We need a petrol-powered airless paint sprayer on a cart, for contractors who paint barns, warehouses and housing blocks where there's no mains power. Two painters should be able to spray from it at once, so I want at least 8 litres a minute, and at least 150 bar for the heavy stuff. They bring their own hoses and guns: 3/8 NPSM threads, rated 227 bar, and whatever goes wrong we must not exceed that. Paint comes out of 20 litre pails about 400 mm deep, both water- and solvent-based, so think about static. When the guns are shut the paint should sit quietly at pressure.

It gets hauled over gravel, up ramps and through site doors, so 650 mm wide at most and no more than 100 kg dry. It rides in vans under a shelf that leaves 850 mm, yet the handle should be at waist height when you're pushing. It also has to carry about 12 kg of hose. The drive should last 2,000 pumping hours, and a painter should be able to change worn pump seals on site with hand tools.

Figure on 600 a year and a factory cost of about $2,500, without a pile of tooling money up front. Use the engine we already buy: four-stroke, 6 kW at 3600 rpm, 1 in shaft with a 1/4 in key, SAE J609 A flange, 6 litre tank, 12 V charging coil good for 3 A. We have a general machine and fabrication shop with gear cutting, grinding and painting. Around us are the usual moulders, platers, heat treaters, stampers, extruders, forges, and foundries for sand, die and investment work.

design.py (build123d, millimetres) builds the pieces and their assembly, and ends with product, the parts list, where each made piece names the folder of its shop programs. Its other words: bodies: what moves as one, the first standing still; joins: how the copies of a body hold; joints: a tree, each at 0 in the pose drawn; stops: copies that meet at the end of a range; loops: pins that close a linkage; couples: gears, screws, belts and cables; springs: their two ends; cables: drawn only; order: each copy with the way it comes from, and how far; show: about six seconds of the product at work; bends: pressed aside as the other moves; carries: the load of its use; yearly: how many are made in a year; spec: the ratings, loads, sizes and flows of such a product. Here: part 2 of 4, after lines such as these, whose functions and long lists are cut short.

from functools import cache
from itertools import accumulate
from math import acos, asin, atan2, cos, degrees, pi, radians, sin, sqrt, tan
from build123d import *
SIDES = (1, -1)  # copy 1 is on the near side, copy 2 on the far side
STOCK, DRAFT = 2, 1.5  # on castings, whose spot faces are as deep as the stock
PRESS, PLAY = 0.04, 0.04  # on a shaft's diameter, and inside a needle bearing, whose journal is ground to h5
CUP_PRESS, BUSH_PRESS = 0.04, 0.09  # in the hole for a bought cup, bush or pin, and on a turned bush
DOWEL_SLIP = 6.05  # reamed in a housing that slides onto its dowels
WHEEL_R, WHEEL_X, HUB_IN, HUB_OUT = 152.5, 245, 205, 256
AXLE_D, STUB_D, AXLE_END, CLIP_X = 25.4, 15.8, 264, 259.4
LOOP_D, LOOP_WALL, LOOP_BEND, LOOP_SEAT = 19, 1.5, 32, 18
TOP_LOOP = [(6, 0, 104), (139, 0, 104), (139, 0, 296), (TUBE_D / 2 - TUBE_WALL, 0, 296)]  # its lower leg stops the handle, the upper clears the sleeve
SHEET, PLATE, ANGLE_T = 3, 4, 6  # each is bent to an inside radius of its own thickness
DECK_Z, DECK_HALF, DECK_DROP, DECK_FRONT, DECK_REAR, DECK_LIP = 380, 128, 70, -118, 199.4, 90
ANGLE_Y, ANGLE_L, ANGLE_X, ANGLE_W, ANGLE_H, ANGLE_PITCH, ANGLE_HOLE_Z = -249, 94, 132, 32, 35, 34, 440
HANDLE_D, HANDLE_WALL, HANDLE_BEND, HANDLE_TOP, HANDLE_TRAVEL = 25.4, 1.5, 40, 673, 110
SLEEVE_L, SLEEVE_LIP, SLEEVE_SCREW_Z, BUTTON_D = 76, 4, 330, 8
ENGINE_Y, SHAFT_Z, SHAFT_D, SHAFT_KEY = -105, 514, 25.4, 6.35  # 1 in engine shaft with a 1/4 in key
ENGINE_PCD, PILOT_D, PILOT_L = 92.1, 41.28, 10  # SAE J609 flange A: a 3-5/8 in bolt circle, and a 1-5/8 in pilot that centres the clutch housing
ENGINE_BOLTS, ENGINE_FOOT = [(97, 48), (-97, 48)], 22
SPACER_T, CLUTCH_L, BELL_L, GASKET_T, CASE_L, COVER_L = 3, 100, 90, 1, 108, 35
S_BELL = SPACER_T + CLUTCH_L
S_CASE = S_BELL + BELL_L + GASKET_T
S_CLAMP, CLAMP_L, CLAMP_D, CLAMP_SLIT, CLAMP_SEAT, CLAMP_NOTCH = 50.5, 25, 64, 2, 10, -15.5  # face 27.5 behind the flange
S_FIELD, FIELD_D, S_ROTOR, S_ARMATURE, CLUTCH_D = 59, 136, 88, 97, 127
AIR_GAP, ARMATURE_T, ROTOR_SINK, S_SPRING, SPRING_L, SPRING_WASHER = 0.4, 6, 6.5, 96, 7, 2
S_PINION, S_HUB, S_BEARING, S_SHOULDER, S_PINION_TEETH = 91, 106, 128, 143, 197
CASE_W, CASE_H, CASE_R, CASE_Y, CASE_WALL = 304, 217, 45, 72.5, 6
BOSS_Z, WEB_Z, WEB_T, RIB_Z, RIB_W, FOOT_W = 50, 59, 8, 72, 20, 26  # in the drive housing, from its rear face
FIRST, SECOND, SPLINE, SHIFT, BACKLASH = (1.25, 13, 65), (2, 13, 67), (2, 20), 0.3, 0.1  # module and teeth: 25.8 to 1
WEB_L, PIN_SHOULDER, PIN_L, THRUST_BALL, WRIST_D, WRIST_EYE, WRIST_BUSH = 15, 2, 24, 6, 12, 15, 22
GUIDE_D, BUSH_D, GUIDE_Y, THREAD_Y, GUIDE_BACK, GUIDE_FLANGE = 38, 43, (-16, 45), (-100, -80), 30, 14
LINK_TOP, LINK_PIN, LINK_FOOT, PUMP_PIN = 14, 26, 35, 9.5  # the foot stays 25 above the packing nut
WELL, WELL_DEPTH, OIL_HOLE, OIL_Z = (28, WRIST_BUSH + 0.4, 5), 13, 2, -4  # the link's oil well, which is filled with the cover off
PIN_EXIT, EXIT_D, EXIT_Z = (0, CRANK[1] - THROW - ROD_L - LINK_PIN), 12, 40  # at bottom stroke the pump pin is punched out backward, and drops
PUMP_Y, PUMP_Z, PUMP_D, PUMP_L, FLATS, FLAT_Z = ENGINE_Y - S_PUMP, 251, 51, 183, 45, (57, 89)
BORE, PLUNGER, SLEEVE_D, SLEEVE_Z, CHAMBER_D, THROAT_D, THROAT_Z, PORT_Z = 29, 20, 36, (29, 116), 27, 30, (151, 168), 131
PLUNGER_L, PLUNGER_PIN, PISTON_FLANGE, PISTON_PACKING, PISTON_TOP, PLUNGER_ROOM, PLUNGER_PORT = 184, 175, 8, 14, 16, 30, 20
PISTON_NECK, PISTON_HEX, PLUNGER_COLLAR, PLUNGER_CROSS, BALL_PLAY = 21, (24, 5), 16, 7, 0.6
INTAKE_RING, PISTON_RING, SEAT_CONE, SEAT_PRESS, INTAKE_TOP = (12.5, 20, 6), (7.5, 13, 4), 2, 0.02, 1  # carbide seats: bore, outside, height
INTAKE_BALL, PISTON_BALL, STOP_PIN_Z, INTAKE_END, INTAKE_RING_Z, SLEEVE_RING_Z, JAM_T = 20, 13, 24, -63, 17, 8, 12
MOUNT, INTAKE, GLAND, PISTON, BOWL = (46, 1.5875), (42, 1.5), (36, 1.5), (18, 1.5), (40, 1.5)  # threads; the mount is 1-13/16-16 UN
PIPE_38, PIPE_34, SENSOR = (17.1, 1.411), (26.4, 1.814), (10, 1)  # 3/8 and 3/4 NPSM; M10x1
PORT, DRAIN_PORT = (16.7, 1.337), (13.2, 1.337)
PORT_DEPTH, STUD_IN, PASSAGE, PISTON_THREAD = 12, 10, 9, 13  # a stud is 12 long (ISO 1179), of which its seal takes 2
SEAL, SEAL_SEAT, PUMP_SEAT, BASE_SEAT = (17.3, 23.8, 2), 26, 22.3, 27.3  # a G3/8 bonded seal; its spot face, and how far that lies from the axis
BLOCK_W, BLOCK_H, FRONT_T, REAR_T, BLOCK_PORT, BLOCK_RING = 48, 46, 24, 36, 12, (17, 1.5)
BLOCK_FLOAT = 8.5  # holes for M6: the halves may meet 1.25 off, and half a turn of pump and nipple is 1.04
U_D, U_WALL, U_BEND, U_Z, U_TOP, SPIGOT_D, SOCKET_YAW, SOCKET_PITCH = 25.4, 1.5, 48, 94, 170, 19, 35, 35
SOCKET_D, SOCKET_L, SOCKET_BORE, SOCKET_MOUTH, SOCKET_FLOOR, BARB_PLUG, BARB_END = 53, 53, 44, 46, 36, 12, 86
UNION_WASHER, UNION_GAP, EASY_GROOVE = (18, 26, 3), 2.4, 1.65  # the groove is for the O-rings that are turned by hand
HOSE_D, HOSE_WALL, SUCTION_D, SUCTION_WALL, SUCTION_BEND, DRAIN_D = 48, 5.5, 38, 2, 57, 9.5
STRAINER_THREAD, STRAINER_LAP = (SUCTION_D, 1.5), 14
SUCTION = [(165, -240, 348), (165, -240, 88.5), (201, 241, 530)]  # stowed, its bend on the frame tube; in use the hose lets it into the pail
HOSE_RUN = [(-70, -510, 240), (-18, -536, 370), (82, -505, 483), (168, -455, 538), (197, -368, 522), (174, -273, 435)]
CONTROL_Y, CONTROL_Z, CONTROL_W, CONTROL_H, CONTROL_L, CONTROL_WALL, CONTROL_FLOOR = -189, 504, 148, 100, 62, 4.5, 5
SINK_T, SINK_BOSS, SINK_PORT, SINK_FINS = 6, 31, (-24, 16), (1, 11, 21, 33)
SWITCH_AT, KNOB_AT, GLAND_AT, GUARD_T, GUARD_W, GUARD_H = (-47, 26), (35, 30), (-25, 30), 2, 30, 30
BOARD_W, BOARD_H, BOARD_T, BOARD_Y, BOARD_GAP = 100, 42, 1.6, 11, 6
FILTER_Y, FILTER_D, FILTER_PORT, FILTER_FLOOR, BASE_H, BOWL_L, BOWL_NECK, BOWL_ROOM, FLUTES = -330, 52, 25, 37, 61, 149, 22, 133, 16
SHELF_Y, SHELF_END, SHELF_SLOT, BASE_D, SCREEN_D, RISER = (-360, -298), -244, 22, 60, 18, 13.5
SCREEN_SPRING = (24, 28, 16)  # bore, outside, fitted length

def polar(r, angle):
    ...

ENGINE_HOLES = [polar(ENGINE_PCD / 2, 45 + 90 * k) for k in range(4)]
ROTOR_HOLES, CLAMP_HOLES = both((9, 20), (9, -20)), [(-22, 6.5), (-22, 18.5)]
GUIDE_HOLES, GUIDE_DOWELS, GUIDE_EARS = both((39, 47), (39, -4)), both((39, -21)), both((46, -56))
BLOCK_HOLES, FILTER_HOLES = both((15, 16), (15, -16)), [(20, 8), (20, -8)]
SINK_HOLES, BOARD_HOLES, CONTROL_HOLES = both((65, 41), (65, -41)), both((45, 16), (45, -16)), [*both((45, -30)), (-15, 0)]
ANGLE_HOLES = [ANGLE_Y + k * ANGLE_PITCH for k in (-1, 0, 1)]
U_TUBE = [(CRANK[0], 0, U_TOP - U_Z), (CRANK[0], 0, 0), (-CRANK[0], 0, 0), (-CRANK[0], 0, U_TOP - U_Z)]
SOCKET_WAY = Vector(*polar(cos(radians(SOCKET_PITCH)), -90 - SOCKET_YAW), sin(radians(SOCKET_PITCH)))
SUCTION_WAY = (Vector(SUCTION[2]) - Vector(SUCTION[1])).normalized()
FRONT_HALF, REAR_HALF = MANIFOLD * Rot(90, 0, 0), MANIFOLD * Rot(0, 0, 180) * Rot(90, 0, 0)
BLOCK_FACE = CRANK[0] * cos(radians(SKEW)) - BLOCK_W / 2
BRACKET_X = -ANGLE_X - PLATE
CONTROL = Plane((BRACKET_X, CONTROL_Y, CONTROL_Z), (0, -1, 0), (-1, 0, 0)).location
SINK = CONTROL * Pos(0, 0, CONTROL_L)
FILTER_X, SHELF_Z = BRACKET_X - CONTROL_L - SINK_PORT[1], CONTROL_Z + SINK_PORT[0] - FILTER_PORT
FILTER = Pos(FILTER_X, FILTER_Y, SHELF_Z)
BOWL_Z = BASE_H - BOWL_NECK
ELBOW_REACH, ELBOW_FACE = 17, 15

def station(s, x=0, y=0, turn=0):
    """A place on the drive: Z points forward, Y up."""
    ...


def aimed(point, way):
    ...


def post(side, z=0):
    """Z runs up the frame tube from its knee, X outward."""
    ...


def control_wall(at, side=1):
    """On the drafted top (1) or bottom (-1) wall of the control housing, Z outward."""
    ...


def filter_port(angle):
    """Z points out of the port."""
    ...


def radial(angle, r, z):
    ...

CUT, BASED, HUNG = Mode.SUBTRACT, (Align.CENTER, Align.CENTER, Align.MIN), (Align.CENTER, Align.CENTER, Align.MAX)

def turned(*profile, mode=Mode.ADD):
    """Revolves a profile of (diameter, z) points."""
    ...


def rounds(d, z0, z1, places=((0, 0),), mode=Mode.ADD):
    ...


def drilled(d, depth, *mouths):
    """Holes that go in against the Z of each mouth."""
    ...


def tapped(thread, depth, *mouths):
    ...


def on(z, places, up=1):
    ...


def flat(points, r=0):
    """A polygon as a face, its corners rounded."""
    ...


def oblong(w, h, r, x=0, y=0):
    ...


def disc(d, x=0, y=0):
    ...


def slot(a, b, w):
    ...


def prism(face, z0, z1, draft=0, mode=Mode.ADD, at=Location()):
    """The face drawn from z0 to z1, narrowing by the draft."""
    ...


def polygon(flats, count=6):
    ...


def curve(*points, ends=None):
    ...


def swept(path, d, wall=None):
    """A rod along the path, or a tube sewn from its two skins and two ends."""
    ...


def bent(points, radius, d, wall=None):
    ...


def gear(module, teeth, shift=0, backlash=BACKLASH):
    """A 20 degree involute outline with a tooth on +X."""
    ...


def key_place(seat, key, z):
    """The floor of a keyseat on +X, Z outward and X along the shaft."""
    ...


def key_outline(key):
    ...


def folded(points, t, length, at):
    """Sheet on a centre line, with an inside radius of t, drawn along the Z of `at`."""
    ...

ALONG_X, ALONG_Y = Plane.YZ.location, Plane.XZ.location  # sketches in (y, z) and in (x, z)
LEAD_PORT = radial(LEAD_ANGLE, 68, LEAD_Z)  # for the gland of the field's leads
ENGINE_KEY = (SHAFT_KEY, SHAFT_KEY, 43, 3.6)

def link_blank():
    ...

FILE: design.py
def make_link():
    with BuildPart() as crosshead:
        add(link_blank())
        prism(oblong(*WELL), -WELL_DEPTH, LINK_TOP, mode=CUT)
        drilled(OIL_HOLE, GUIDE_D, radial(0, GUIDE_D / 2, OIL_Z))  # oils both thrust faces
        drilled(WRIST_D - CUP_PRESS, GUIDE_D, radial(90, GUIDE_D / 2, 0))
        drilled(PUMP_PIN + 0.05, GUIDE_D, radial(90, GUIDE_D / 2, -LINK_PIN))
    return crosshead.part


GUIDE_R, EAR_Z = 29, 13
GUIDE_CORE = 36  # the barrel is cored for its guide seat and pump thread
HAUNCH = [(14, 4), (14, -3), (28, -17), (28, 4)]  # in the window's upper corners, it leads each rib into the barrel's whole wall


def guide_barrel(over=0):
    """Solid, and longer at each end by `over`."""
    back, top, foot, r = -GUIDE_BACK - STOCK, GUIDE_Y[1] + over, THREAD_Y[0] - over, GUIDE_R
    with BuildPart() as barrel:
        with BuildSketch(Plane.XZ):
            with BuildLine():
                Polyline(polar(r, 2), (r + 1.1, back), (-r - 1.1, back), polar(r, 178))
                ThreePointArc(polar(r, 178), (0, r), polar(r, 2))
            make_face()
        extrude(amount=120 + over, both=True)
        prism(flat([(foot - 4, back), (top + 1, back), (top - 1, r + 1), (foot - 2, r + 1)]), -40, 40, mode=Mode.INTERSECT, at=ALONG_X)
    return barrel.part


@cache
def guide_casting():
    back, low, neck, r = -GUIDE_BACK - STOCK, GUIDE_Y[0], THREAD_Y[1], GUIDE_R
    with BuildPart() as casting:
        add(guide_barrel())
        prism(flat([(neck + 1, -24), (low - 1, -24), (low + 1, r + 1), (neck - 1, r + 1)]), -40, 40, mode=CUT, at=ALONG_X)
        for (x, y), (ear, ear_y) in zip(GUIDE_HOLES[:2], GUIDE_EARS):
            side = x / abs(x)
            prism(oblong(25, y + 11 - ear_y, 10, x - side * 1.5, (y + 11 + ear_y) / 2), back, GUIDE_FLANGE + STOCK - GUIDE_BACK, 2)
            prism(oblong(18, low - neck + 12, 4, side * 32, (low + neck) / 2 - 4), back, 10, 2)
            prism(disc(25, ear, ear_y), back, EAR_Z, 2)
        for side in SIDES:
            prism(flat([(side * x, low + y) for x, y in HAUNCH[::side]]), back, 10, 2)
        prism(disc(GUIDE_CORE), -120, 120, mode=CUT, at=ALONG_Y)
    return casting.part


def make_bearing_housing():
    seat = GUIDE_FLANGE - GUIDE_BACK
    with BuildPart() as housing:
        add(guide_casting())
        prism(oblong(200, 200, 0, 0, THREAD_Y[0] + 100), -GUIDE_BACK, 40, mode=Mode.INTERSECT)
        mouth = Pos(0, THREAD_Y[0]) * Rot(90, 0, 0)
        drilled(BUSH_D, 150, mouth)
        drilled(MOUNT[0], THREAD_Y[1] - THREAD_Y[0] + 2, mouth)
        rounds(11, -GUIDE_BACK, seat, GUIDE_HOLES, CUT)
        rounds(17, seat, seat + STOCK, GUIDE_HOLES, CUT)
        drilled(DOWEL_SLIP, 9, *on(-GUIDE_BACK, GUIDE_DOWELS, -1))
        drilled(8.5, 20, *on(EAR_Z, GUIDE_EARS))
        rounds(EXIT_D, -GUIDE_BACK, 0, [PIN_EXIT], CUT)
    return housing.part


def make_guide_bush():
    length, d, bore = GUIDE_Y[1] - GUIDE_Y[0] - 2, BUSH_D + BUSH_PRESS, GUIDE_D + 0.07  # the bore closes by 0.07 when it is pressed in
    with BuildPart() as bush:
        turned((bore, 0), (d - 1, 0), (d, 1.5), (d, length), (GUIDE_D + 1.5, length), (bore, length - 1.5))
        for z in (18, length - 21):  # oil grooves
            rounds(GUIDE_D + 1.2, z, z + 3, mode=CUT)
    return bush.part


# ---- Pump
MOUNT_Z0 = SHAFT_Z + THREAD_Y[0] - PUMP_Z - JAM_T - 1  # where the cylinder's thread ends
PUMP_PORT = radial(0, PUMP_SEAT, PORT_Z)


def cylinder_blank():
    with BuildPart() as blank:
        turned((INTAKE[0], 0), (PUMP_D - 2, 0), (PUMP_D, 1), (PUMP_D, MOUNT_Z0 - 3), (43.5, MOUNT_Z0 - 3), (43.5, MOUNT_Z0), (MOUNT[0], MOUNT_Z0),
               (MOUNT[0], PUMP_L - 1), (MOUNT[0] - 2, PUMP_L), (GLAND[0], PUMP_L), (GLAND[0], PUMP_L - 9), (GLAND[0] + 0.4, PUMP_L - 9),
               (GLAND[0] + 0.4, PUMP_L - 12), (THROAT_D, PUMP_L - 12), (THROAT_D, THROAT_Z[0]), (PLUNGER + 1, THROAT_Z[0]), (PLUNGER + 1, THROAT_Z[0] - 6),
               (CHAMBER_D, THROAT_Z[0] - 6), (CHAMBER_D, SLEEVE_Z[1]), (SLEEVE_D, SLEEVE_Z[1]), (SLEEVE_D, 16), (SLEEVE_D + 1, 15), (INTAKE[0] + 0.4, 15),
               (INTAKE[0] + 0.4, 12), (INTAKE[0], 12))
    return blank.part


def make_cylinder():
    with BuildPart() as cylinder:
        add(cylinder_blank())
        for side in SIDES:
            prism(oblong(PUMP_D, 10, 0, 0, side * (FLATS / 2 + 5)), *FLAT_Z, mode=CUT)
        drilled(SEAL_SEAT, 5, PUMP_PORT * Pos(0, 0, 5))
        drilled(PORT[0], PORT_DEPTH, PUMP_PORT)
    return cylinder.part


def ring_groove(d, z, depth=1.55):
    """Profile points, going up, of the groove for a 2 mm O-ring."""
    return (d, z), (d - 2 * depth, z), (d - 2 * depth, z + 2.7), (d, z + 2.7)


def make_pump_sleeve():
    length, d = SLEEVE_Z[1] - SLEEVE_Z[0], SLEEVE_D - 0.06
    with BuildPart() as sleeve:
        turned((BORE + 1.5, 0), (d, 0), *ring_groove(d, SLEEVE_RING_Z), (d, length - 1), (d - 1, length), (BORE, length), (BORE, 2))
    return sleeve.part


PLUNGER_CONE = [(22.5, 36), (PLUNGER, 39)]


def plunger_blank():
    with BuildPart() as blank:
        turned((0, 0), (25, 0), (25, PLUNGER_COLLAR), (22.5, PLUNGER_COLLAR + 2), *PLUNGER_CONE, (PLUNGER, PLUNGER_L - 2),
               (PLUNGER - 1.5, PLUNGER_L), (0, PLUNGER_L))  # the collar stays below the outlet
        rounds(PISTON[0], 0, PISTON_THREAD + 2.5, mode=CUT)
        rounds(PISTON[0] - PISTON[1], 0, PLUNGER_PORT, mode=CUT)
        rounds(PISTON_BALL + BALL_PLAY, 0, PLUNGER_ROOM, mode=CUT)
    return blank.part


def make_pump_rod():
    with BuildPart() as shaft:
        add(plunger_blank())
        drilled(PLUNGER_CROSS, 30, radial(90, 15, PLUNGER_PORT))
        drilled(5, 30, radial(0, 15, PLUNGER_ROOM - 3))  # lets the paint out from behind the ball
        drilled(PUMP_PIN + 0.05, 30, radial(90, 15, PLUNGER_PIN))
    return shaft.part


PISTON_END = -PISTON_PACKING - PISTON_FLANGE


def seat_recess(ring, top, passage):
    """Profile points, going down. The seat is pressed in with retaining compound; a drift through the wider passage knocks it out."""
    return (ring[1] - SEAT_PRESS, top), (ring[1] - SEAT_PRESS, top - ring[2]), (passage, top - ring[2])


def piston_blank():
    """Its neck is tightened onto the rod's end, with a bar through the rod's pin hole."""
    with BuildPart() as blank:
        turned((8.5, PISTON_END), (BORE - 1.5, PISTON_END), (BORE - 0.5, PISTON_END + 0.5), (BORE - 0.5, -PISTON_PACKING), (PISTON_NECK, -PISTON_PACKING),
               (PISTON_NECK, 0), (15.8, 0), (15.8, 2.8), (PISTON[0], 2.8), (PISTON[0], PISTON_THREAD - 1), (16, PISTON_THREAD), (16, PISTON_TOP),
               *seat_recess(PISTON_RING, PISTON_TOP, 8.5))
    return blank.part


def make_piston_valve():
    with BuildPart() as valve:
        add(piston_blank())
        prism(disc(BORE) - polygon(PISTON_HEX[0]), PISTON_END, PISTON_END + PISTON_HEX[1], mode=CUT)
    return valve.part


INTAKE_HEX, INTAKE_HEX_Z, INTAKE_WAIST = 41, (-34, -15), [(48, -19), (40, -15), (48, -3)]
BALL_FLUTES, BALL_FLUTE_D, BALL_FLUTE_Z = [polar(10, 45 + 90 * k) for k in range(4)], 8, 5  # the paint passes the ball here

def intake_blank():
    d, top = SLEEVE_D - 0.06, SLEEVE_Z[0]
    with BuildPart() as blank:
        turned((14, INTAKE_END), (24, INTAKE_END), (PIPE_34[0], INTAKE_END + 1.2), (PIPE_34[0], INTAKE_END + 16), (23.5, INTAKE_END + 16),
               (23.5, INTAKE_END + 20), (28, INTAKE_END + 20), (28, INTAKE_HEX_Z[0]), (42, INTAKE_HEX_Z[0]), (48, INTAKE_HEX_Z[0] + 2), *INTAKE_WAIST,
               (48, -0.3), (39.6, -0.3), (39.6, 2.7), (INTAKE[0], 2.7), (INTAKE[0], 12), (40, 13), (d, 13), *ring_groove(d, INTAKE_RING_Z), (d, top - 1),
               (d - 1, top), (INTAKE_BALL + BALL_PLAY, top), (INTAKE_BALL + BALL_PLAY, INTAKE_TOP + 1), *seat_recess(INTAKE_RING, INTAKE_TOP, 14))
    return blank.part


def make_intake_valve():
    with BuildPart() as valve:
        add(intake_blank())
        prism(disc(60) - polygon(INTAKE_HEX), *INTAKE_HEX_Z, mode=CUT)
        rounds(BALL_FLUTE_D, BALL_FLUTE_Z, SLEEVE_Z[0], BALL_FLUTES, CUT)
        drilled(4.1, 40, radial(90, 20, STOP_PIN_Z))
    return valve.part


NUT_NOSE, NUT_HEAD, NUT_NOTCHES = 6, (19, 27), [polar(21, 45 * k) for k in range(8)]


def packing_nut_blank():
    neck, top = NUT_HEAD
    with BuildPart() as blank:
        turned((PLUNGER + 0.3, 0), (THROAT_D - 0.2, 0), (THROAT_D - 0.2, NUT_NOSE), (34, NUT_NOSE), (GLAND[0], NUT_NOSE + 1), (GLAND[0], neck - 3),
               (33.6, neck - 3), (33.6, neck), (42, neck), (42, top - 1), (40, top), (30, top), (30, neck - 1), (PLUNGER + 0.3, neck - 6))
    return blank.part


def make_packing_nut():
    with BuildPart() as nut:
        add(packing_nut_blank())
        rounds(5, *NUT_HEAD, NUT_NOTCHES, CUT)
    return nut.part


JAM_FLATS = 55


def jam_blank():
    with BuildPart() as blank:
        turned((MOUNT[0], 0), (55, 0), (58, 1.5), (58, JAM_T - 1.5), (55, JAM_T), (MOUNT[0], JAM_T))
    return blank.part


def make_jam_nut():
    with BuildPart() as nut:
        add(jam_blank())
        prism(polygon(JAM_FLATS, 8), 0, JAM_T, mode=Mode.INTERSECT)
    return nut.part


# ---- Manifolds and suction set
def make_manifold_half(rear):
    t = REAR_T if rear else FRONT_T
    with BuildPart() as half:
        prism(oblong(BLOCK_W, BLOCK_H, 5), 0, t)
        port = radial(0, BLOCK_W / 2, BLOCK_PORT)
        tapped(PORT, PORT_DEPTH, port)
        drilled(PASSAGE, BLOCK_W / 2, port)
        rounds(PASSAGE, 0, t if rear else BLOCK_PORT + PASSAGE / 2, mode=CUT)
        if rear:
            tapped(PORT, PORT_DEPTH, Pos(0, 0, t))
            tapped(6, 14, *on(0, BLOCK_HOLES, -1))
        else:
            rounds(BLOCK_RING[0], 0, BLOCK_RING[1], mode=CUT)
            rounds(BLOCK_FLOAT, 0, t, BLOCK_HOLES, CUT)
    return half.part


def make_inlet_tube():
    with BuildPart() as tube:
        bent(U_TUBE, U_BEND, U_D, U_WALL)
        drilled(SPIGOT_D + 0.1, 25, aimed(SOCKET_WAY * 25, SOCKET_WAY))
    return tube.part


def make_inlet_socket():
    """The mouth lets the closed retaining ring pass round the barb; a cone behind the groove leads the O-ring in."""
    ring = SOCKET_FLOOR + BARB_PLUG + 0.2
    with BuildPart() as socket:
        turned((16, 7), (SPIGOT_D, 7), (SPIGOT_D, 21.5), (SOCKET_D, 32), (SOCKET_D, SOCKET_L - 1), (SOCKET_D - 2, SOCKET_L), (SOCKET_MOUTH, SOCKET_L),
               (SOCKET_MOUTH, ring + 1.85), (SOCKET_MOUTH + 2.5, ring + 1.85), (SOCKET_MOUTH + 2.5, ring), (SOCKET_MOUTH, ring), (SOCKET_BORE, ring - 3),
               (SOCKET_BORE, SOCKET_FLOOR), (32, SOCKET_FLOOR), (16, SOCKET_FLOOR - 8))
    return socket.part


def make_barb():
    d, end = SOCKET_BORE - 0.1, BARB_END - SOCKET_FLOOR
    teeth = [point for z in (end - 26, end - 19, end - 12) for point in ((SUCTION_D + 0.6, z), (SUCTION_D - 1, z), (SUCTION_D - 1, z + 3),
                                                                         (SUCTION_D + 0.6, z + 3))]
    with BuildPart() as barb:
        turned((31, 0), (d - 1, 0), (d, 1), *ring_groove(d, 4.5, EASY_GROOVE), (d, BARB_PLUG), (SUCTION_D + 0.6, BARB_PLUG), *teeth,
               (SUCTION_D + 0.6, end - 6), (35, end), (31, end))
    return barb.part


def make_suction_tube():
    with BuildPart() as tube:
        bent([Vector(p) - Vector(SUCTION[1]) for p in SUCTION], SUCTION_BEND, SUCTION_D, SUCTION_WALL)
    return tube.part


# ---- Pressure control and filter
BRACKET = [(SHELF_Y[0], 420), (-200, 420), (-130, 464), (-130, 520), (-160, 520), (-256, 486), (-284, 455), (SHELF_Y[1] + 5, 455),
           (SHELF_Y[1] + 5, SHELF_Z - 14),
           (SHELF_Y[1], SHELF_Z - 14), (SHELF_Y[1], SHELF_Z - 2 * PLATE), (SHELF_Y[0], SHELF_Z - 2 * PLATE)]
BRACKET_HOLES = [(y, ANGLE_HOLE_Z) for y in ANGLE_HOLES] + [(CONTROL_Y - x, CONTROL_Z + y) for x, y in CONTROL_HOLES]
SHELF_HOLES = [(FILTER_X + x, FILTER_Y + y) for x, y in FILTER_HOLES]


def make_bracket():  # the control's plate and the filter's shelf as one piece
    mid = PLATE / 2
    with BuildPart() as bracket:
        prism(flat(BRACKET), BRACKET_X, BRACKET_X + PLATE, at=ALONG_X)
        folded([(BRACKET_X + mid, SHELF_Z - 12), (BRACKET_X + mid, SHELF_Z - mid), (SHELF_END, SHELF_Z - mid)], PLATE, SHELF_Y[1] - SHELF_Y[0],
               Pos(0, sum(SHELF_Y) / 2) * ALONG_Y)
        drilled(6.6, PLATE, *[Pos(0, y) * radial(0, BRACKET_X + PLATE, z) for y, z in BRACKET_HOLES], *on(SHELF_Z, SHELF_HOLES))
        # With their screws out, filter, drain valve and the control's lid slide off together
        prism(slot((FILTER_X, FILTER_Y + RISER), (SHELF_END, FILTER_Y + RISER), SHELF_SLOT), SHELF_Z - PLATE, SHELF_Z, mode=CUT)
    return bracket.part


@cache
def control_room():
    front = CONTROL_L + STOCK
    with BuildPart() as room:
        prism(oblong(CONTROL_W - 2 * CONTROL_WALL, CONTROL_H - 2 * CONTROL_WALL, 5), front, CONTROL_FLOOR, DRAFT)
        fillet(room.edges().group_by(Axis.Z)[0], 3)
        for x, y in SINK_HOLES:
            prism(oblong(28, 28, 7, x + 7 * x / abs(x), y + 7 * y / abs(y)), CONTROL_FLOOR, front, DRAFT, CUT)
        for x, y in CONTROL_HOLES:
            prism(disc(16, x, y), CONTROL_FLOOR, 17, 3, CUT)
    return room.part


def control_casting():
    with BuildPart() as casting:
        prism(oblong(CONTROL_W, CONTROL_H, 7), CONTROL_L + STOCK, -STOCK, DRAFT)
        add(control_room(), mode=CUT)
    return casting.part


CONTROL_PORTS = [(control_wall(SWITCH_AT), 12.5), (control_wall(KNOB_AT), 10), (control_wall(GLAND_AT, -1), 16)]
WEEP = (control_wall((0, CONTROL_L - 8), -1), 4)  # under the sensor


def make_control_housing():
    with BuildPart() as housing:
        add(control_casting())
        rounds(2 * CONTROL_W, 0, CONTROL_L, mode=Mode.INTERSECT)
        tapped(4, 16, *on(CONTROL_L, SINK_HOLES))
        tapped(6, 10, *on(0, CONTROL_HOLES, -1))
        for mouth, d in (*CONTROL_PORTS, WEEP):
            drilled(d, CONTROL_WALL + 1, mouth * Pos(0, 0, 0.2))
    return housing.part


def sink_section():
    """The extrusion, in (Y, Z): a plate with the passage's boss, four fins and a guard lip."""
    half, points = CONTROL_H / 2, []
    for y in SINK_FINS:
        points += [(y - 1.5, SINK_T), (y - 1.5, 20), (y + 1.5, 20), (y + 1.5, SINK_T)]
    return [(-half, 0), (-half, SINK_BOSS), (-9, SINK_BOSS), (-9, SINK_T), *points, (half, SINK_T), (half + 6, 12), (half + 16, 12), (half + 19, 9),
            (half + 19, 6),
            (half + 16, 3), (half + 6, 3), (half + 3, 0)]


SINK_ENDS = [Pos(0, SINK_PORT[0]) * radial(angle, CONTROL_W / 2, SINK_PORT[1]) for angle in (0, 180)]
SINK_BOARD_HOLES = [(x, y + BOARD_Y) for x, y in BOARD_HOLES]


def make_sensor_body():
    with BuildPart() as body:
        prism(flat(sink_section()), -CONTROL_W / 2, CONTROL_W / 2, at=ALONG_X)
        tapped(PORT, PORT_DEPTH, *SINK_ENDS)
        drilled(PASSAGE, CONTROL_W, SINK_ENDS[0])
        mouth = on(0, [(0, SINK_PORT[0])], -1)
        drilled(SENSOR[0], 10, *mouth)
        drilled(SENSOR[0] - SENSOR[1], SINK_PORT[1], *mouth)
        rounds(4.5, 0, SINK_BOSS, SINK_HOLES, CUT)
        rounds(3, 0, SINK_T, SINK_BOARD_HOLES, CUT)
    return body.part


def make_board():
    with BuildPart() as board:
        prism(oblong(BOARD_W, BOARD_H, 0), 0, BOARD_T)
        rounds(3.2, 0, BOARD_T, BOARD_HOLES, CUT)
    return board.part


GUARD_EAR, GUARD_HOLE = [(-17, 2 * GUARD_T), (17, 2 * GUARD_T), (17, 12), (9, GUARD_H - 4), (4, GUARD_H), (-4, GUARD_H), (-9, GUARD_H - 4),
                         (-17, 12)], GUARD_H - 9


def make_switch_guard():
    x, mid = (GUARD_W - GUARD_T) / 2, GUARD_T / 2
    with BuildPart() as guard:
        folded([(-x, GUARD_H), (-x, mid), (x, mid), (x, GUARD_H)], GUARD_T, 34, ALONG_Y)
        prism(flat([(-17, -1), (17, -1), *GUARD_EAR[2:]]), -GUARD_W, GUARD_W, mode=Mode.INTERSECT, at=ALONG_X)
        drilled(12.5, GUARD_T, Pos(0, 0, GUARD_T))
        drilled(6, GUARD_W, radial(0, GUARD_W / 2, GUARD_HOLE))
    return guard.part


def filter_base_blank():
    with BuildPart() as blank:
        turned((0, 0), (BASE_D - 2, 0), (BASE_D, 1), (BASE_D, BASE_H - 18), (FILTER_D, BASE_H - 14), (FILTER_D, BASE_H), (45, BASE_H), (44, BASE_H - 1),
               (44, BASE_H - 8), (BOWL[0], BASE_H - 8), (BOWL[0], FILTER_FLOOR + 3), (BOWL[0] + 0.4, FILTER_FLOOR + 3), (BOWL[0] + 0.4, FILTER_FLOOR),
               (SCREEN_D, FILTER_FLOOR), (SCREEN_D, FILTER_FLOOR - 3), (0, FILTER_FLOOR - 3))
        rounds(PASSAGE, FILTER_PORT - PASSAGE / 2, FILTER_FLOOR, mode=CUT)
    return blank.part


INLET_PORT, OUTLET_PORTS = filter_port(90), [filter_port(270), filter_port(180)]


def make_filter_base():
    with BuildPart() as base:
        add(filter_base_blank())
        tapped(PORT, PORT_DEPTH, INLET_PORT, *OUTLET_PORTS)
        drilled(SEAL_SEAT, 5, *[mouth * Pos(0, 0, 5) for mouth in (INLET_PORT, *OUTLET_PORTS)])
        drilled(PASSAGE, BASE_SEAT, *OUTLET_PORTS)
        rounds(6, 0, FILTER_FLOOR, [(0, RISER)], CUT)  # up to the screen's outside, and down to the relief, which a blocked screen so can't cut off
        tapped(DRAIN_PORT, 11, *on(0, [(0, RISER)], -1))
        tapped(6, 11, *on(0, FILTER_HOLES, -1))
    return base.part


def bowl_section():
    step = 360 / FLUTES
    return [polar(FILTER_D / 2 - sunk, step * (k + f)) for k in range(FLUTES) for f, sunk in ((0, 0), (0.5, 0), (0.62, 1.8), (0.88, 1.8))]


def bowl_blank():
    with BuildPart() as blank:
        turned((30, 0), (38, 0), (BOWL[0], 1), (BOWL[0], 11.5), (37.6, 11.5), (37.6, 14.5), (43.9, 14.5), *ring_groove(43.9, 16.5, EASY_GROOVE),
               (43.9, BOWL_NECK), (FILTER_D + 0.2, BOWL_NECK), (FILTER_D + 0.2, BOWL_L - 1), (FILTER_D - 2, BOWL_L), (PORT[0], BOWL_L), (PORT[0], BOWL_ROOM),
               (30, BOWL_ROOM))
    return blank.part


def make_filter_bowl():
    with BuildPart() as bowl:
        prism(flat(bowl_section()), 0, BOWL_L)
        add(bowl_blank(), mode=Mode.INTERSECT)
    return bowl.part


# ---- Bought: engine (on the deck, z from its foot)
AXIS_H, CYLINDER_TILT, TOP_H = SHAFT_Z - DECK_Z, 20, 395
CYLINDER = Pos(0, 22, AXIS_H) * Rot(0, 90 - CYLINDER_TILT, 0)
TANK_X, TANK_Y, TANK_W, TANK_L, TANK_H, TANK_TOP, BOX_H, CASE_BACK = -84, 64, 236, 297, 256, 404, 252, 112


def bolt_head(place):
    prism(disc(19), 0, 2, at=place)
    prism(polygon(13), 2, 8, at=place)


def make_engine():
    face = Pos(0, ENGINE_Y) * ALONG_Y
    with BuildPart() as engine:
        prism(flat([(-104, 18), (100, 18), (121, 108), (131, 165), (100, 232), (74, 250), (-86, 250), (-126, 165)], 14), -34, -8, at=face)  # side cover
        prism(flat([(-76, 10), (76, 10), (92, 110), (112, 175), (60, 246), (-82, 246), (-120, 165), (-80, 90)], 20), ENGINE_Y - CASE_BACK, -30, at=face)
        prism(oblong(222, 136, 8, 0, -5), 0, ENGINE_FOOT)
        prism(disc(128, 0, AXIS_H), -10, 0, at=face)
        prism(disc(PILOT_D - 0.04, 0, AXIS_H), 0, PILOT_L, at=face)
        for x, z in [(-58, 222), (37, 220), (83, 164), (63, 81)]:
            prism(disc(27, x, z), -10, 0, at=face)
            drilled(10, 10, face * Pos(x, z))
            prism(slot((x, z), (x / 2, (z + AXIS_H) / 2), 7), -10, -2, at=face)
        for x, z in [(-79, 236), (64, 240), (89, 217), (119, 162), (108, 115), (91, 28), (-95, 28), (-116, 150)]:
            prism(disc(21, x, z), -40, -3, at=face)
            bolt_head(face * Pos(x, z, -3))
        prism(oblong(84, 92, 24), 60, 212, at=CYLINDER)
        for z in range(112, 208, 9):
            prism(oblong(122, 186 if z < 160 else 150, 16, 0, -12 if z < 160 else -4), z, z + 3, at=CYLINDER)
        prism(oblong(70, 36, 8, -22, -78), 160, 204, at=CYLINDER)  # exhaust port
        bolt_head(CYLINDER * Pos(-22, -96, 188) * Rot(90, 0, 0))
        prism(oblong(116, 132, 30, 4, 6), 208, 214, at=CYLINDER)  # valve cover
        prism(oblong(106, 122, 28, 4, 6), 214, 238, 20, at=CYLINDER)
        prism(disc(40, 0, 8), 238, 241, 30, at=CYLINDER)
        bolt_head(CYLINDER * Pos(0, 8, 241))
        filler = aimed((102, -85, 60), (0.6, -0.4, 0.7))
        prism(disc(30), -40, 32, at=filler)
        prism(disc(37), 32, 38, at=filler)
        for side in SIDES:  # the oil cap's ears
            prism(slot((0, side * 8), (0, side * 15), 7), 38, 47, 5, at=filler)
        bolt_head(Pos(0, -1) * radial(0, 111, 11))  # oil drain
        prism(oblong(90, 46, 8, 140, 132), 196, BOX_H)  # carburettor
        rounds(42, 168, 196, [(160, 136)])
        prism(oblong(60, 60, 0, 100, 100), 205, 235)
        prism(oblong(400, 400, 0, 250), BOX_H, TOP_H, mode=CUT)
        swept(curve((186, 62, 222), (202, 78, 258), (196, 104, 274)), 16)  # breather
        prism(disc(22), 0, 46, at=aimed((178, 118, 240), (0.4, -0.2, 1)))  # spark plug cap
        rounds(30, 230, TANK_H, [(-45, -30), (-45, 85)])
        drilled(11, ENGINE_FOOT, *on(ENGINE_FOOT, ENGINE_BOLTS))
        drilled(8, 22, *[face * Pos(x, y + AXIS_H) for x, y in ENGINE_HOLES])
        drilled(30.1, 40 + PILOT_L, face * Pos(0, AXIS_H, PILOT_L))
    return engine.part


def make_engine_shaft():
    with BuildPart() as shaft:
        turned((0, -39.9), (30, -39.9), (30, 16), (SHAFT_D, 16), (SHAFT_D, S_ROTOR - 1), (SHAFT_D - 2, S_ROTOR), (0, S_ROTOR))
        prism(key_outline(ENGINE_KEY), 0, 5, mode=CUT, at=key_place(SHAFT_D, ENGINE_KEY, S_CLAMP + 3))
    return shaft.part


def make_fuel_tank():
    seam, sump, bead = 308, 215, TANK_TOP - 4

    def outline(inset, r):
        return oblong(TANK_W - 2 * inset, TANK_L - 2 * inset, r, 0, 7)

    with BuildPart() as tank:
        for inset, r, z in ((0, 30, seam + 6), (4, 28, TANK_TOP - 30), (14, 24, TANK_TOP - 10), (36, 16, TANK_TOP)):  # wall, shoulder and crown
            with BuildSketch(Plane.XY.offset(z)):
                add(outline(inset, r))
        loft(ruled=True)
        fillet([edge for edge in tank.edges() if edge.bounding_box().size.Z < 1 and edge.center().Z > seam + 7], 14)
        prism(outline(-7, 36), seam, seam + 6)
        prism(outline(0, 30), seam, seam - 24, 4)
        prism(outline(3, 36), seam - 24, sump, 22)
        prism(flat([(-28, sump), (-9, TANK_H), (200, TANK_H), (200, sump)]), -170, 170, mode=CUT, at=ALONG_Y)  # over the crankcase
        bent([(52, 100, bead), (52, -54, bead), (-52, -54, bead), (-52, 100, bead)], 51, 14)
        prism(disc(76), TANK_TOP, TANK_TOP + 4, 30)
    return tank.part


def make_fuel_cap():
    with BuildPart() as cap:
        rounds(70, 0, 20)
        fillet(cap.edges().sort_by(Axis.Z)[-1], 5)
        rounds(12, 0, 13, [polar(31, 30 * k) for k in range(12)])
    return cap.part


def make_muffler():
    x0, x1, y0, y1 = 64, 205, -78, 58
    with BuildPart() as muffler:
        prism(oblong(x1 - x0, y1 - y0, 14, (x0 + x1) / 2, (y0 + y1) / 2), BOX_H, TOP_H)
        fillet(muffler.edges().group_by(Axis.Z)[-1], 10)
        for x in (100, 164):
            for z in (372, 360, 348, 336, 292, 280):
                prism(slot((x - 22, z), (x + 22, z), 5), -4, 0, mode=CUT, at=Pos(0, y0) * ALONG_Y)
        side = Pos(x1, 0) * ALONG_X
        for z in (366, 354):
            prism(slot((18, z), (40, z), 5), -4, 0, mode=CUT, at=side)
        outlet = side * Pos(-33, 323)
        prism(disc(70), 0, 4, at=outlet)
        prism(disc(34), 4, 9, at=outlet)
        drilled(24, 20, outlet * Pos(0, 0, 9))
        drilled(4, 4, *[outlet * Pos(*polar(27, 60 * k), 4) for k in range(6)])
        for x, y, length in ((92, 30, 26), (172, 40, 34), (178, 24, 16)):
            prism(slot((x - length / 2, y), (x + length / 2, y), 6), TOP_H - 4, TOP_H, mode=CUT)
        for x, y, d in ((122, -22, 24), (178, -18, 24), (142, -46, 16)):
            drilled(d, 5, Pos(x, y, TOP_H))
            prism(polygon(d / 2.4), TOP_H - 5, TOP_H - 1, at=Pos(x, y))
    return muffler.part

def make_air_cleaner():
    with BuildPart() as cleaner:
        prism(oblong(142, 164, 18, 135, 144), BOX_H, TOP_H, 2)
        fillet(cleaner.edges().group_by(Axis.Z)[-1], 10)
        prism(flat([(50, BOX_H), (140, BOX_H), (128, BOX_H + 42), (50, BOX_H + 42)]), 162, 210, mode=CUT, at=ALONG_X)
        rounds(13, TOP_H, TOP_H + 9, [(137, 153)])
        prism(flat([(-7, 2), (7, 2), (18, 10), (15, 17), (0, 7), (-15, 17), (-18, 10)]), -2, 2, at=Pos(137, 153, TOP_H) * ALONG_Y)  # wing nut
    return cleaner.part


def make_fan_cover():
    with BuildPart() as cover:
        turned((0, 0), (176, 0), (176, 44), (236, 44), (236, 84), (216, 96), (176, 96), (166, 134), (0, 138))
        prism(disc(CASE_W) - oblong(CASE_W, 230, 0, 0, 4), 0, 100, mode=CUT)
        for k in range(18):
            prism(slot(polar(42, 20 * k), polar(72, 20 * k), 6), 130, 140, mode=CUT)
        prism(slot((-60, -50), (-104, -84), 14), 104, 124)
        prism(slot((-128, -54), (-80, -114), 20), 102, 126)  # starter grip
    return cover.part


# ---- Bought: clutch, wheels, bearings, seals
def make_ring(bore, d, length):
    with BuildPart() as ring:
        turned((bore, 0), (d, 0), (d, length), (bore, length))
    return ring.part


def make_needles(size):
    return make_ring(size[0] + PLAY, *size[1:])


def make_seat(bore, d, high):
    with BuildPart() as seat:
        turned((bore, -high), (d - 1, -high), (d, 0.5 - high), (d, 0), (bore + 2 * SEAT_CONE, 0), (bore, -SEAT_CONE))
    return seat.part


def make_rotor():
    hub, face = S_ROTOR - S_CLAMP - CLAMP_L, S_ARMATURE - S_CLAMP - CLAMP_L
    with BuildPart() as rotor:
        turned((SHAFT_D + 0.1, 0), (62, 0), (62, hub), (CLUTCH_D, hub), (CLUTCH_D, face), (58, face), (58, hub), (SHAFT_D + 0.1, hub))
        rounds(6.6, 0, hub, ROTOR_HOLES, CUT)
        drilled(11, ROTOR_SINK, *on(hub, ROTOR_HOLES))
    return rotor.part


def make_armature():
    """When the field lets go, the spring pushes its web back onto the hub's end. The spring has room for 2 mm of wear."""
    web, stop, end = S_SPRING + SPRING_L - S_ARMATURE, S_HUB - S_ARMATURE - AIR_GAP, 20
    with BuildPart() as armature:
        turned((44, 0), (CLUTCH_D, 0), (CLUTCH_D, ARMATURE_T), (56, ARMATURE_T), (56, end), (21, end), (21, web), (44, web))
        prism(gear(*SPLINE, 0.05, BACKLASH - 0.05), stop, end, mode=CUT)
        rounds(SPLINE[0] * (SPLINE[1] - 1), stop, end, mode=CUT)
    return armature.part


def make_tyre():
    d = 2 * WHEEL_R
    half = [(210, 12), (186, 20), (186, 36), (215, 41), (250, 42), (280, 39), (d - 8, 35), (d - 2, 27), (d - 1, 20), (d - 9, 20), (d - 9, 17), (d, 17),
            (d, 1.5), (d - 8, 1.5)]
    with BuildPart() as block:
        for z0, z1, turn, skew in ((20, 42, 0, 15), (1.5, 17, 4.5, -25), (-17, -1.5, 0, 25), (-42, -20, 4.5, -15)):
            prism(oblong(z1 - z0 + 3, 4, 0), 0, 12, at=radial(turn, WHEEL_R - 4.2 - 3 * (abs(z0 + z1) > 40), (z0 + z1) / 2) * Rot(0, 0, skew))
    with BuildPart() as tyre:
        turned(*half, *[(d, -z) for d, z in reversed(half)])
        with PolarLocations(0, 40):
            add(block.part, mode=CUT)
    return tyre.part


def make_rim():
    inner, outer = HUB_IN - WHEEL_X, HUB_OUT - WHEEL_X
    with BuildPart() as rim:
        turned((STUB_D + 0.15, inner), (48, inner), (48, -8), (126, -8), (176, -36), (186, -36), (186, -20), (210, -12), (210, 12), (186, 20), (186, 36),
               (179, 36), (168, 28), (126, 4), (118, 0), (84, 0), (76, 4),
               (50, 4), (50, 5), (49, 5), (49, 8), (50, 8), (50, outer), (STUB_D + 0.15, outer))
        for k in range(12):
            prism(slot(polar(67, 30 * k), polar(79, 30 * k), 11), 2, 40, mode=CUT)
    return rim.part


def make_hubcap():
    with BuildPart() as cap:
        turned((50, 0), (56, 0), (56, 14), (46, 22), (24, 27), (0, 28), (0, 26), (23, 25), (44, 20), (50, 14), (50, 4), (49.2, 3.6), (49.2, 2.4),
               (50, 1))
    return cap.part


def make_o_ring(bore, cord):
    with BuildPart() as ring:
        Torus((bore + cord) / 2, cord / 2)
    return ring.part


def make_ball(d):
    with BuildPart() as ball:
        Sphere(d / 2)
    return ball.part


def make_circlip(bore, d, t, gap):
    with BuildPart() as clip:
        add(make_ring(bore, d, t))
        prism(oblong(d, gap, 0, d / 2), 0, t, mode=CUT)
    return clip.part


def make_pin(d, length):
    with BuildPart() as pin:
        rounds(d, 0, length)
        chamfer(pin.edges().filter_by(GeomType.CIRCLE), d / 10)
    return pin.part


def make_key(key):
    with BuildPart() as bar:
        prism(key_outline(key), 0, key[1])
    return bar.part


def make_screw(kind, d, length):
    head, high = {"cap": ({4: 7, 5: 8.5, 6: 10, 8: 13, 10: 16}.get(d), d), "hex": ({6: 10, 10: 16}.get(d), {6: 4, 10: 6.4}.get(d)),
                  "pan": ({3: 5.6, 4.2: 8}.get(d), {3: 2.4, 4.2: 3.5}.get(d)), "set": (0, 0)}[kind]
    with BuildPart() as screw:
        rounds(d, -length, 0)
        if kind == "hex":
            prism(polygon(head), 0, high)
        elif head:
            rounds(head, 0, high)
            chamfer(screw.edges().sort_by(Axis.Z)[-1], high / (10 if kind == "cap" else 3))
        if kind != "hex":
            prism(polygon(d * (0.8 if kind == "cap" else 0.5)), high - d / 2, high, mode=CUT)
    return screw.part


def make_flange_screw(d, length):  # DIN 6921
    flange, rim, flats, high = {6: (14.2, 1.1, 10, 6.6), 10: (22.3, 1.5, 15, 9.2)}[d]
    with BuildPart() as screw:
        turned((0, -length), (d, -length), (d, 0), (flange, 0), (flange, rim), (flats, d / 3), (0, d / 3))
        prism(polygon(flats), 1, high)
    return screw.part


def make_nut(flats, bore, high):
    with BuildPart() as nut:
        prism(polygon(flats), 0, high)
        rounds(bore, 0, high, mode=CUT)
    return nut.part


BUTTON_FOOT, BUTTON_TRAVEL = HANDLE_D / 2 - HANDLE_WALL - 0.6, 4


def make_button_spring():
    """A V of spring strip inside the handle's leg."""
    x = BUTTON_FOOT
    with BuildPart() as spring:
        prism(flat([(-x, 6), (-x, -6), (-2, -40), (2, -40), (x, -6), (x, 6), (x - 0.6, 6), (x - 0.6, -6), (1.5, -39.4), (-1.5, -39.4), (0.6 - x, -6),
                    (0.6 - x, 6)]),
              -4.2, 4.2, at=ALONG_Y)
    return spring.part


def make_snap_button():
    with BuildPart() as button:
        rounds(BUTTON_D, BUTTON_FOOT, HANDLE_D / 2 + BUTTON_TRAVEL - 0.4)
        fillet(button.edges().sort_by(Axis.Z)[-1], 1.5)
    return button.part


# ---- Bought: fittings and hoses; a stud's origin lies on its port's seat
def make_nipple(reach, hex_end, end=PORT):
    with BuildPart() as nipple:
        rounds(PORT[0], -STUD_IN, hex_end)
        prism(polygon(22), SEAL[2], hex_end)
        rounds(end[0], hex_end, reach)
        rounds(PASSAGE, -STUD_IN, reach, mode=CUT)
    return nipple.part


ELBOW_MOUTH = radial(0, ELBOW_FACE, ELBOW_REACH)


def make_elbow():
    """Its stud points to -Z, and is locked by a nut on an O-ring; its port points to +X."""
    with BuildPart() as elbow:
        rounds(PORT[0], -STUD_IN, ELBOW_REACH)
        prism(polygon(22), 0, 4)
        prism(oblong(ELBOW_FACE + 10, 24, 1, ELBOW_FACE / 2 - 5), ELBOW_REACH - 12, ELBOW_REACH + 12)
        rounds(PASSAGE, -STUD_IN, ELBOW_REACH + 3, mode=CUT)
        drilled(PORT[0], PORT_DEPTH + 1, ELBOW_MOUTH)
    return elbow.part


def make_outlet_cap():
    with BuildPart() as cap:
        prism(polygon(22), 0, 16)
        rounds(PIPE_38[0], 0, 12, mode=CUT)
        rounds(8, 16, 21)
        prism(disc(24) - disc(19), -3, -1.5)
        chain = curve((0, -2, 19), (0, -60, 24), (0, -104, 8), (0, -66, -7), (0, -11, -2.2))
        swept(chain, 1.2)
        with Locations(*[chain @ (k / 31) for k in range(1, 31)]):
            Sphere(2.8)
    return cap.part


def make_pipe_plug():  # with a collar for its seal
    with BuildPart() as plug:
        rounds(PORT[0], -STUD_IN, SEAL[2])
        rounds(22, SEAL[2], 4.5)
        prism(oblong(11, 11, 1), 4.5, 11)
    return plug.part


VALVE_Z = -28


def make_drain_valve():
    with BuildPart() as valve:
        rounds(DRAIN_PORT[0], -16, 8)
        rounds(20, -9, 0)
        prism(polygon(19), -14, -9)  # lock nut, on an O-ring
        prism(oblong(30, 24, 3, -6), VALVE_Z - 13, -15)
        rounds(DRAIN_D, VALVE_Z - 28, VALVE_Z)
        rounds(5, VALVE_Z - 28, 8, mode=CUT)
        drilled(12, 28, radial(180, 21, VALVE_Z))
    return valve.part


def make_drain_knob():
    with BuildPart() as knob:
        rounds(11.95, -6.9, 21.1)
        prism(polygon(26, 8), 21.1, 39)
        drilled(5, 14, radial(90, 7, 0))
    return knob.part


def make_screen():
    """Its closed cap centres it in the bowl, and takes the spring that holds it down on its seat."""
    length = BOWL_Z + BOWL_ROOM - SCREEN_SPRING[2] - FILTER_FLOOR + 3
    with BuildPart() as screen:
        add(make_ring(SCREEN_D - 3, SCREEN_D, length))
        turned((0, length - 3), (29.4, length - 3), (29.4, length - 1), (28, length), (23.6, length), (22, length + 4), (0, length + 4))
        for turn in (0, 60, 120):
            prism(oblong(30, 3, 0), 12, length - 10, mode=CUT, at=Rot(0, 0, turn))
    return screen.part


def make_union():
    with BuildPart() as union:
        turned((0, -31), (31, -31), (31, -17), (26, -14), (26, -11), (30, -11), (30, -6), (0, -6))
        prism(polygon(32), -6, 13)
        rounds(PIPE_34[0], -UNION_GAP, 13, mode=CUT)
        rounds(U_D + 0.1, -31, U_TOP - PUMP_Z - INTAKE_END, mode=CUT)
        rounds(UNION_WASHER[0], -31, 0, mode=CUT)
    return union.part


def make_strainer():
    with BuildPart() as strainer:
        prism(polygon(54), -10, 2)
        rounds(43, -STRAINER_LAP, 0)
        turned((0, 2), (74, 2), (78, 4), (78, 9), (66, 11), (63, 29), (58, 33), (0, 34))
        rounds(SUCTION_D, -STRAINER_LAP, 0, mode=CUT)
        turned((0, 0), (34, 0), (34, 6), (59, 12), (57, 29), (0, 31), mode=CUT)
        for k in range(6):
            prism(oblong(80, 11, 0), 15, 26, mode=CUT, at=Rot(0, 0, 30 * k))
    return strainer.part


HOSE_START, HOSE_LAP = SOCKET_L + 2, 35


@cache
def hose_line():
    start, end = Vector(0, PUMP_Y, U_Z) + SOCKET_WAY * (BARB_END + 1), Vector(SUCTION[0]) + Vector(0, 0, 1)
    return curve(start, *HOSE_RUN, end, ends=[SOCKET_WAY, Vector(0, 0, -1)])


def make_suction_hose():
    line = hose_line()
    with BuildPart() as hose:
        swept(Wire([Edge.make_line(line @ 0 - SOCKET_WAY * (BARB_END + 1 - HOSE_START), line @ 0), line,
                    Edge.make_line(line @ 1, line @ 1 - Vector(0, 0, HOSE_LAP))]),
              HOSE_D, HOSE_WALL)
    return hose.part


def make_hose_clamp():
    with BuildPart() as clamp:
        add(make_ring(HOSE_D - 0.6, HOSE_D + 1.2, 13))
        housing = Pos(HOSE_D / 2 + 5.5, 0, 6.5) * Rot(90, 0, 0)
        prism(disc(11.4), -10, 10, at=housing)
        prism(polygon(8), 10, 17, at=housing)
        for k in range(9):  # the worm's slots
            prism(oblong(7, 1.5, 0), -3, 3, mode=CUT, at=radial(-30 - 8 * k, HOSE_D / 2, 6.5))
    return clamp.part


def make_band(d, width, head):
    """A tie or spring clip round a tube and the drain tube, which lies on +X."""
    reach = (d + DRAIN_D) / 2
    with BuildPart() as band:
        for grow, mode in ((1.2, Mode.ADD), (0, CUT)):
            with BuildSketch():
                Circle(d / 2 + grow)
                with Locations((reach, 0)):
                    Circle(DRAIN_D / 2 + grow)
                a = degrees(acos((d - DRAIN_D) / 2 / reach))
                big, small = polar(d / 2 + grow, a), polar(DRAIN_D / 2 + grow, a)
                Polygon((big[0], -big[1]), (reach + small[0], -small[1]), (reach + small[0], small[1]), big, align=None)
            extrude(amount=width / 2, both=True, mode=mode)
        if head:
            prism(oblong(7, 5, 0, 0, d / 2 + 3), -3.5, 3.5)
    return band.part


def beside(point, way, toward):
    """A place on a tube: Z along it, X toward the drain tube."""
    toward = Vector(toward) - way * way.dot(Vector(toward))
    return Plane(point, toward, way).location


DRAIN_ON_HOSE = [beside(hose_line() @ t, hose_line() % t, toward) for t, toward in
                 ((0.09, (-0.3, -1, -0.4)), (0.2, (0.8, -1, -0.3)), (0.32, (1, -0.3, -0.8)), (0.46, (0.3, 0.2, -1)), (0.62, (0.3, 0.2, -1)), (0.78, (0, 0, -1)),
                  (0.9, (-1, 0, -0.5)))]
DRAIN_ON_TUBE = [beside(Vector(SUCTION[1]) + SUCTION_WAY * s, SUCTION_WAY, (-0.6, -0.6, 0.7)) for s in (170, 330, 480, 636)]
TIES, CLIPS = [DRAIN_ON_HOSE[k] for k in (0, 3, 6)], [DRAIN_ON_TUBE[k] for k in (0, 2)]
SIDE_ELBOW, REAR_ELBOW = FILTER * OUTLET_PORTS[1] * Rot(0, 0, 90), SINK * SINK_ENDS[1] * Rot(0, 0, 90)
OUTLET, CAPPED, OUTLET_NIPPLE = FILTER * OUTLET_PORTS[0], SIDE_ELBOW * ELBOW_MOUTH, (27, 9, PIPE_38)  # 3/8 NPSM for the paint hose
HOSE_ENDS, JOINER, BOWL_TOP = [REAR_HALF * Pos(0, 0, REAR_T), REAR_ELBOW * ELBOW_MOUTH], SINK * SINK_ENDS[0], FILTER * Pos(0, 0, BOWL_Z + BOWL_L)
ADAPTER_GAP, JOINER_GAP = BLOCK_FACE - PUMP_SEAT, CONTROL_Y - CONTROL_W / 2 - FILTER_Y - BASE_SEAT
PRESSURE_RUN = [(-34, -248, 355), (-106, -171, 311), (-193, -112, 357)]  # no bend under R 100


def way_of(place):
    return Plane(place).z_dir


def make_pressure_hose():
    a, b = ((end * Pos(0, 0, 36)).position for end in HOSE_ENDS)
    with BuildPart() as hose:
        swept(curve(a, *PRESSURE_RUN, b, ends=[way_of(HOSE_ENDS[0]), -way_of(HOSE_ENDS[1])]), 16.5, 3.5)
        for end in HOSE_ENDS:
            prism(disc(PORT[0]), -STUD_IN, SEAL[2], at=end)
            prism(polygon(22), SEAL[2], 10, at=end)
            prism(disc(20), 10, 37, at=end)
            prism(disc(PASSAGE), -STUD_IN, 37, mode=CUT, at=end)
    return hose.part


# ---- Bought: electric parts; the panel's face is at z = 0
def make_switch():
    with BuildPart() as switch:
        prism(oblong(15, 28, 1), -CONTROL_WALL - 18, -CONTROL_WALL)
        rounds(12, -CONTROL_WALL, 11)
        rounds(7, 4, 11, mode=CUT)
        for y in (-9, 9):
            prism(oblong(6.3, 0.8, 0, 0, y), -CONTROL_WALL - 26, -CONTROL_WALL - 18)
    return switch.part


def make_toggle():
    with BuildPart() as toggle:
        Sphere(3.45)
        turned((0, 0), (3, 0), (5.5, 17), (3, 19), (0, 19))
    return toggle.part


def make_potentiometer():
    with BuildPart() as pot:
        rounds(24, -CONTROL_WALL - 11, -CONTROL_WALL)
        rounds(9.5, -CONTROL_WALL, 6)
        rounds(6.05, -CONTROL_WALL, 6, mode=CUT)
        for y in (-6, 0, 6):
            prism(oblong(8, 3, 0, -14, y), -CONTROL_WALL - 8, -CONTROL_WALL - 7.2)
    return pot.part


def pot_shaft_section():
    return (disc(6) - oblong(6, 3, 0, 0, 3)).face()


def make_pot_shaft():
    with BuildPart() as shaft:
        rounds(6, -CONTROL_WALL, 8)
        prism(pot_shaft_section(), 8, 18)
    return shaft.part


def make_knob():
    with BuildPart() as knob:
        turned((18, 1), (30, 1), (28, 21), (26, 22), (0, 22), (0, 8), (18, 8))
        prism(pot_shaft_section(), 8, 18, mode=CUT)
        rounds(3, 6, 22, [polar(15.3, 30 * k) for k in range(12)], CUT)
    return knob.part


def make_sensor():
    with BuildPart() as sensor:
        rounds(SENSOR[0], -8, 0)
        prism(polygon(19), 0, 8)
        rounds(18, 8, 28)
    return sensor.part


def make_earth_clamp():  # parked on the far loop
    r = LOOP_D / 2 - 0.1
    half = [(r - 3, 9), (r, 4), (r, -8), (3, -22), (12, -62), (13.2, -62), (4.2, -22), (r + 1.2, -8), (r + 1.2, 4), (r - 2, 10)]
    with BuildPart() as clamp:
        for side in SIDES:
            prism(flat([(side * y, z) for y, z in half]), -7, 7, at=ALONG_X)
        prism(disc(8, 0, -22), -7, 7, at=ALONG_X)
    return clamp.part


def make_gland(d, flats, neck, cap, high):
    with BuildPart() as gland:
        rounds(d, -8, 0)
        prism(polygon(flats), 0, 3.5)
        turned((0, 3.5), (neck, 3.5), (neck, 5.5), (cap, 5.5), (cap, high - 5), (neck, high), (0, high))
        rounds(d / 2, -8, high, mode=CUT)
    return gland.part


ON_DECK, FLIP, ACROSS = Pos(0, 0, DECK_Z), Rot(180, 0, 0), Rot(90, 0, 0)
SWITCH, POT, GLAND_PLACE = (CONTROL * mouth for mouth, _ in CONTROL_PORTS)
VALVE = FILTER * Pos(0, RISER)
DRAIN, FIELD_GLAND = VALVE * radial(180, 0, VALVE_Z), station(SPACER_T) * LEAD_PORT
S_BOSS, S_RIB, S_FACE = S_CASE + BOSS_Z, S_CASE + RIB_Z, S_BELL + BELL_L
CONTROL_SCREWS = [at * mouth for at, holes in ((CONTROL, CONTROL_HOLES), (FILTER, FILTER_HOLES)) for mouth in on(-PLATE, holes, -1)]
EARTH_CLAMP = Pos(post(-1, TOP_LOOP[0][2]).position) * Pos(-65, 0)
STRAINER = aimed(SUCTION[2], SUCTION_WAY)
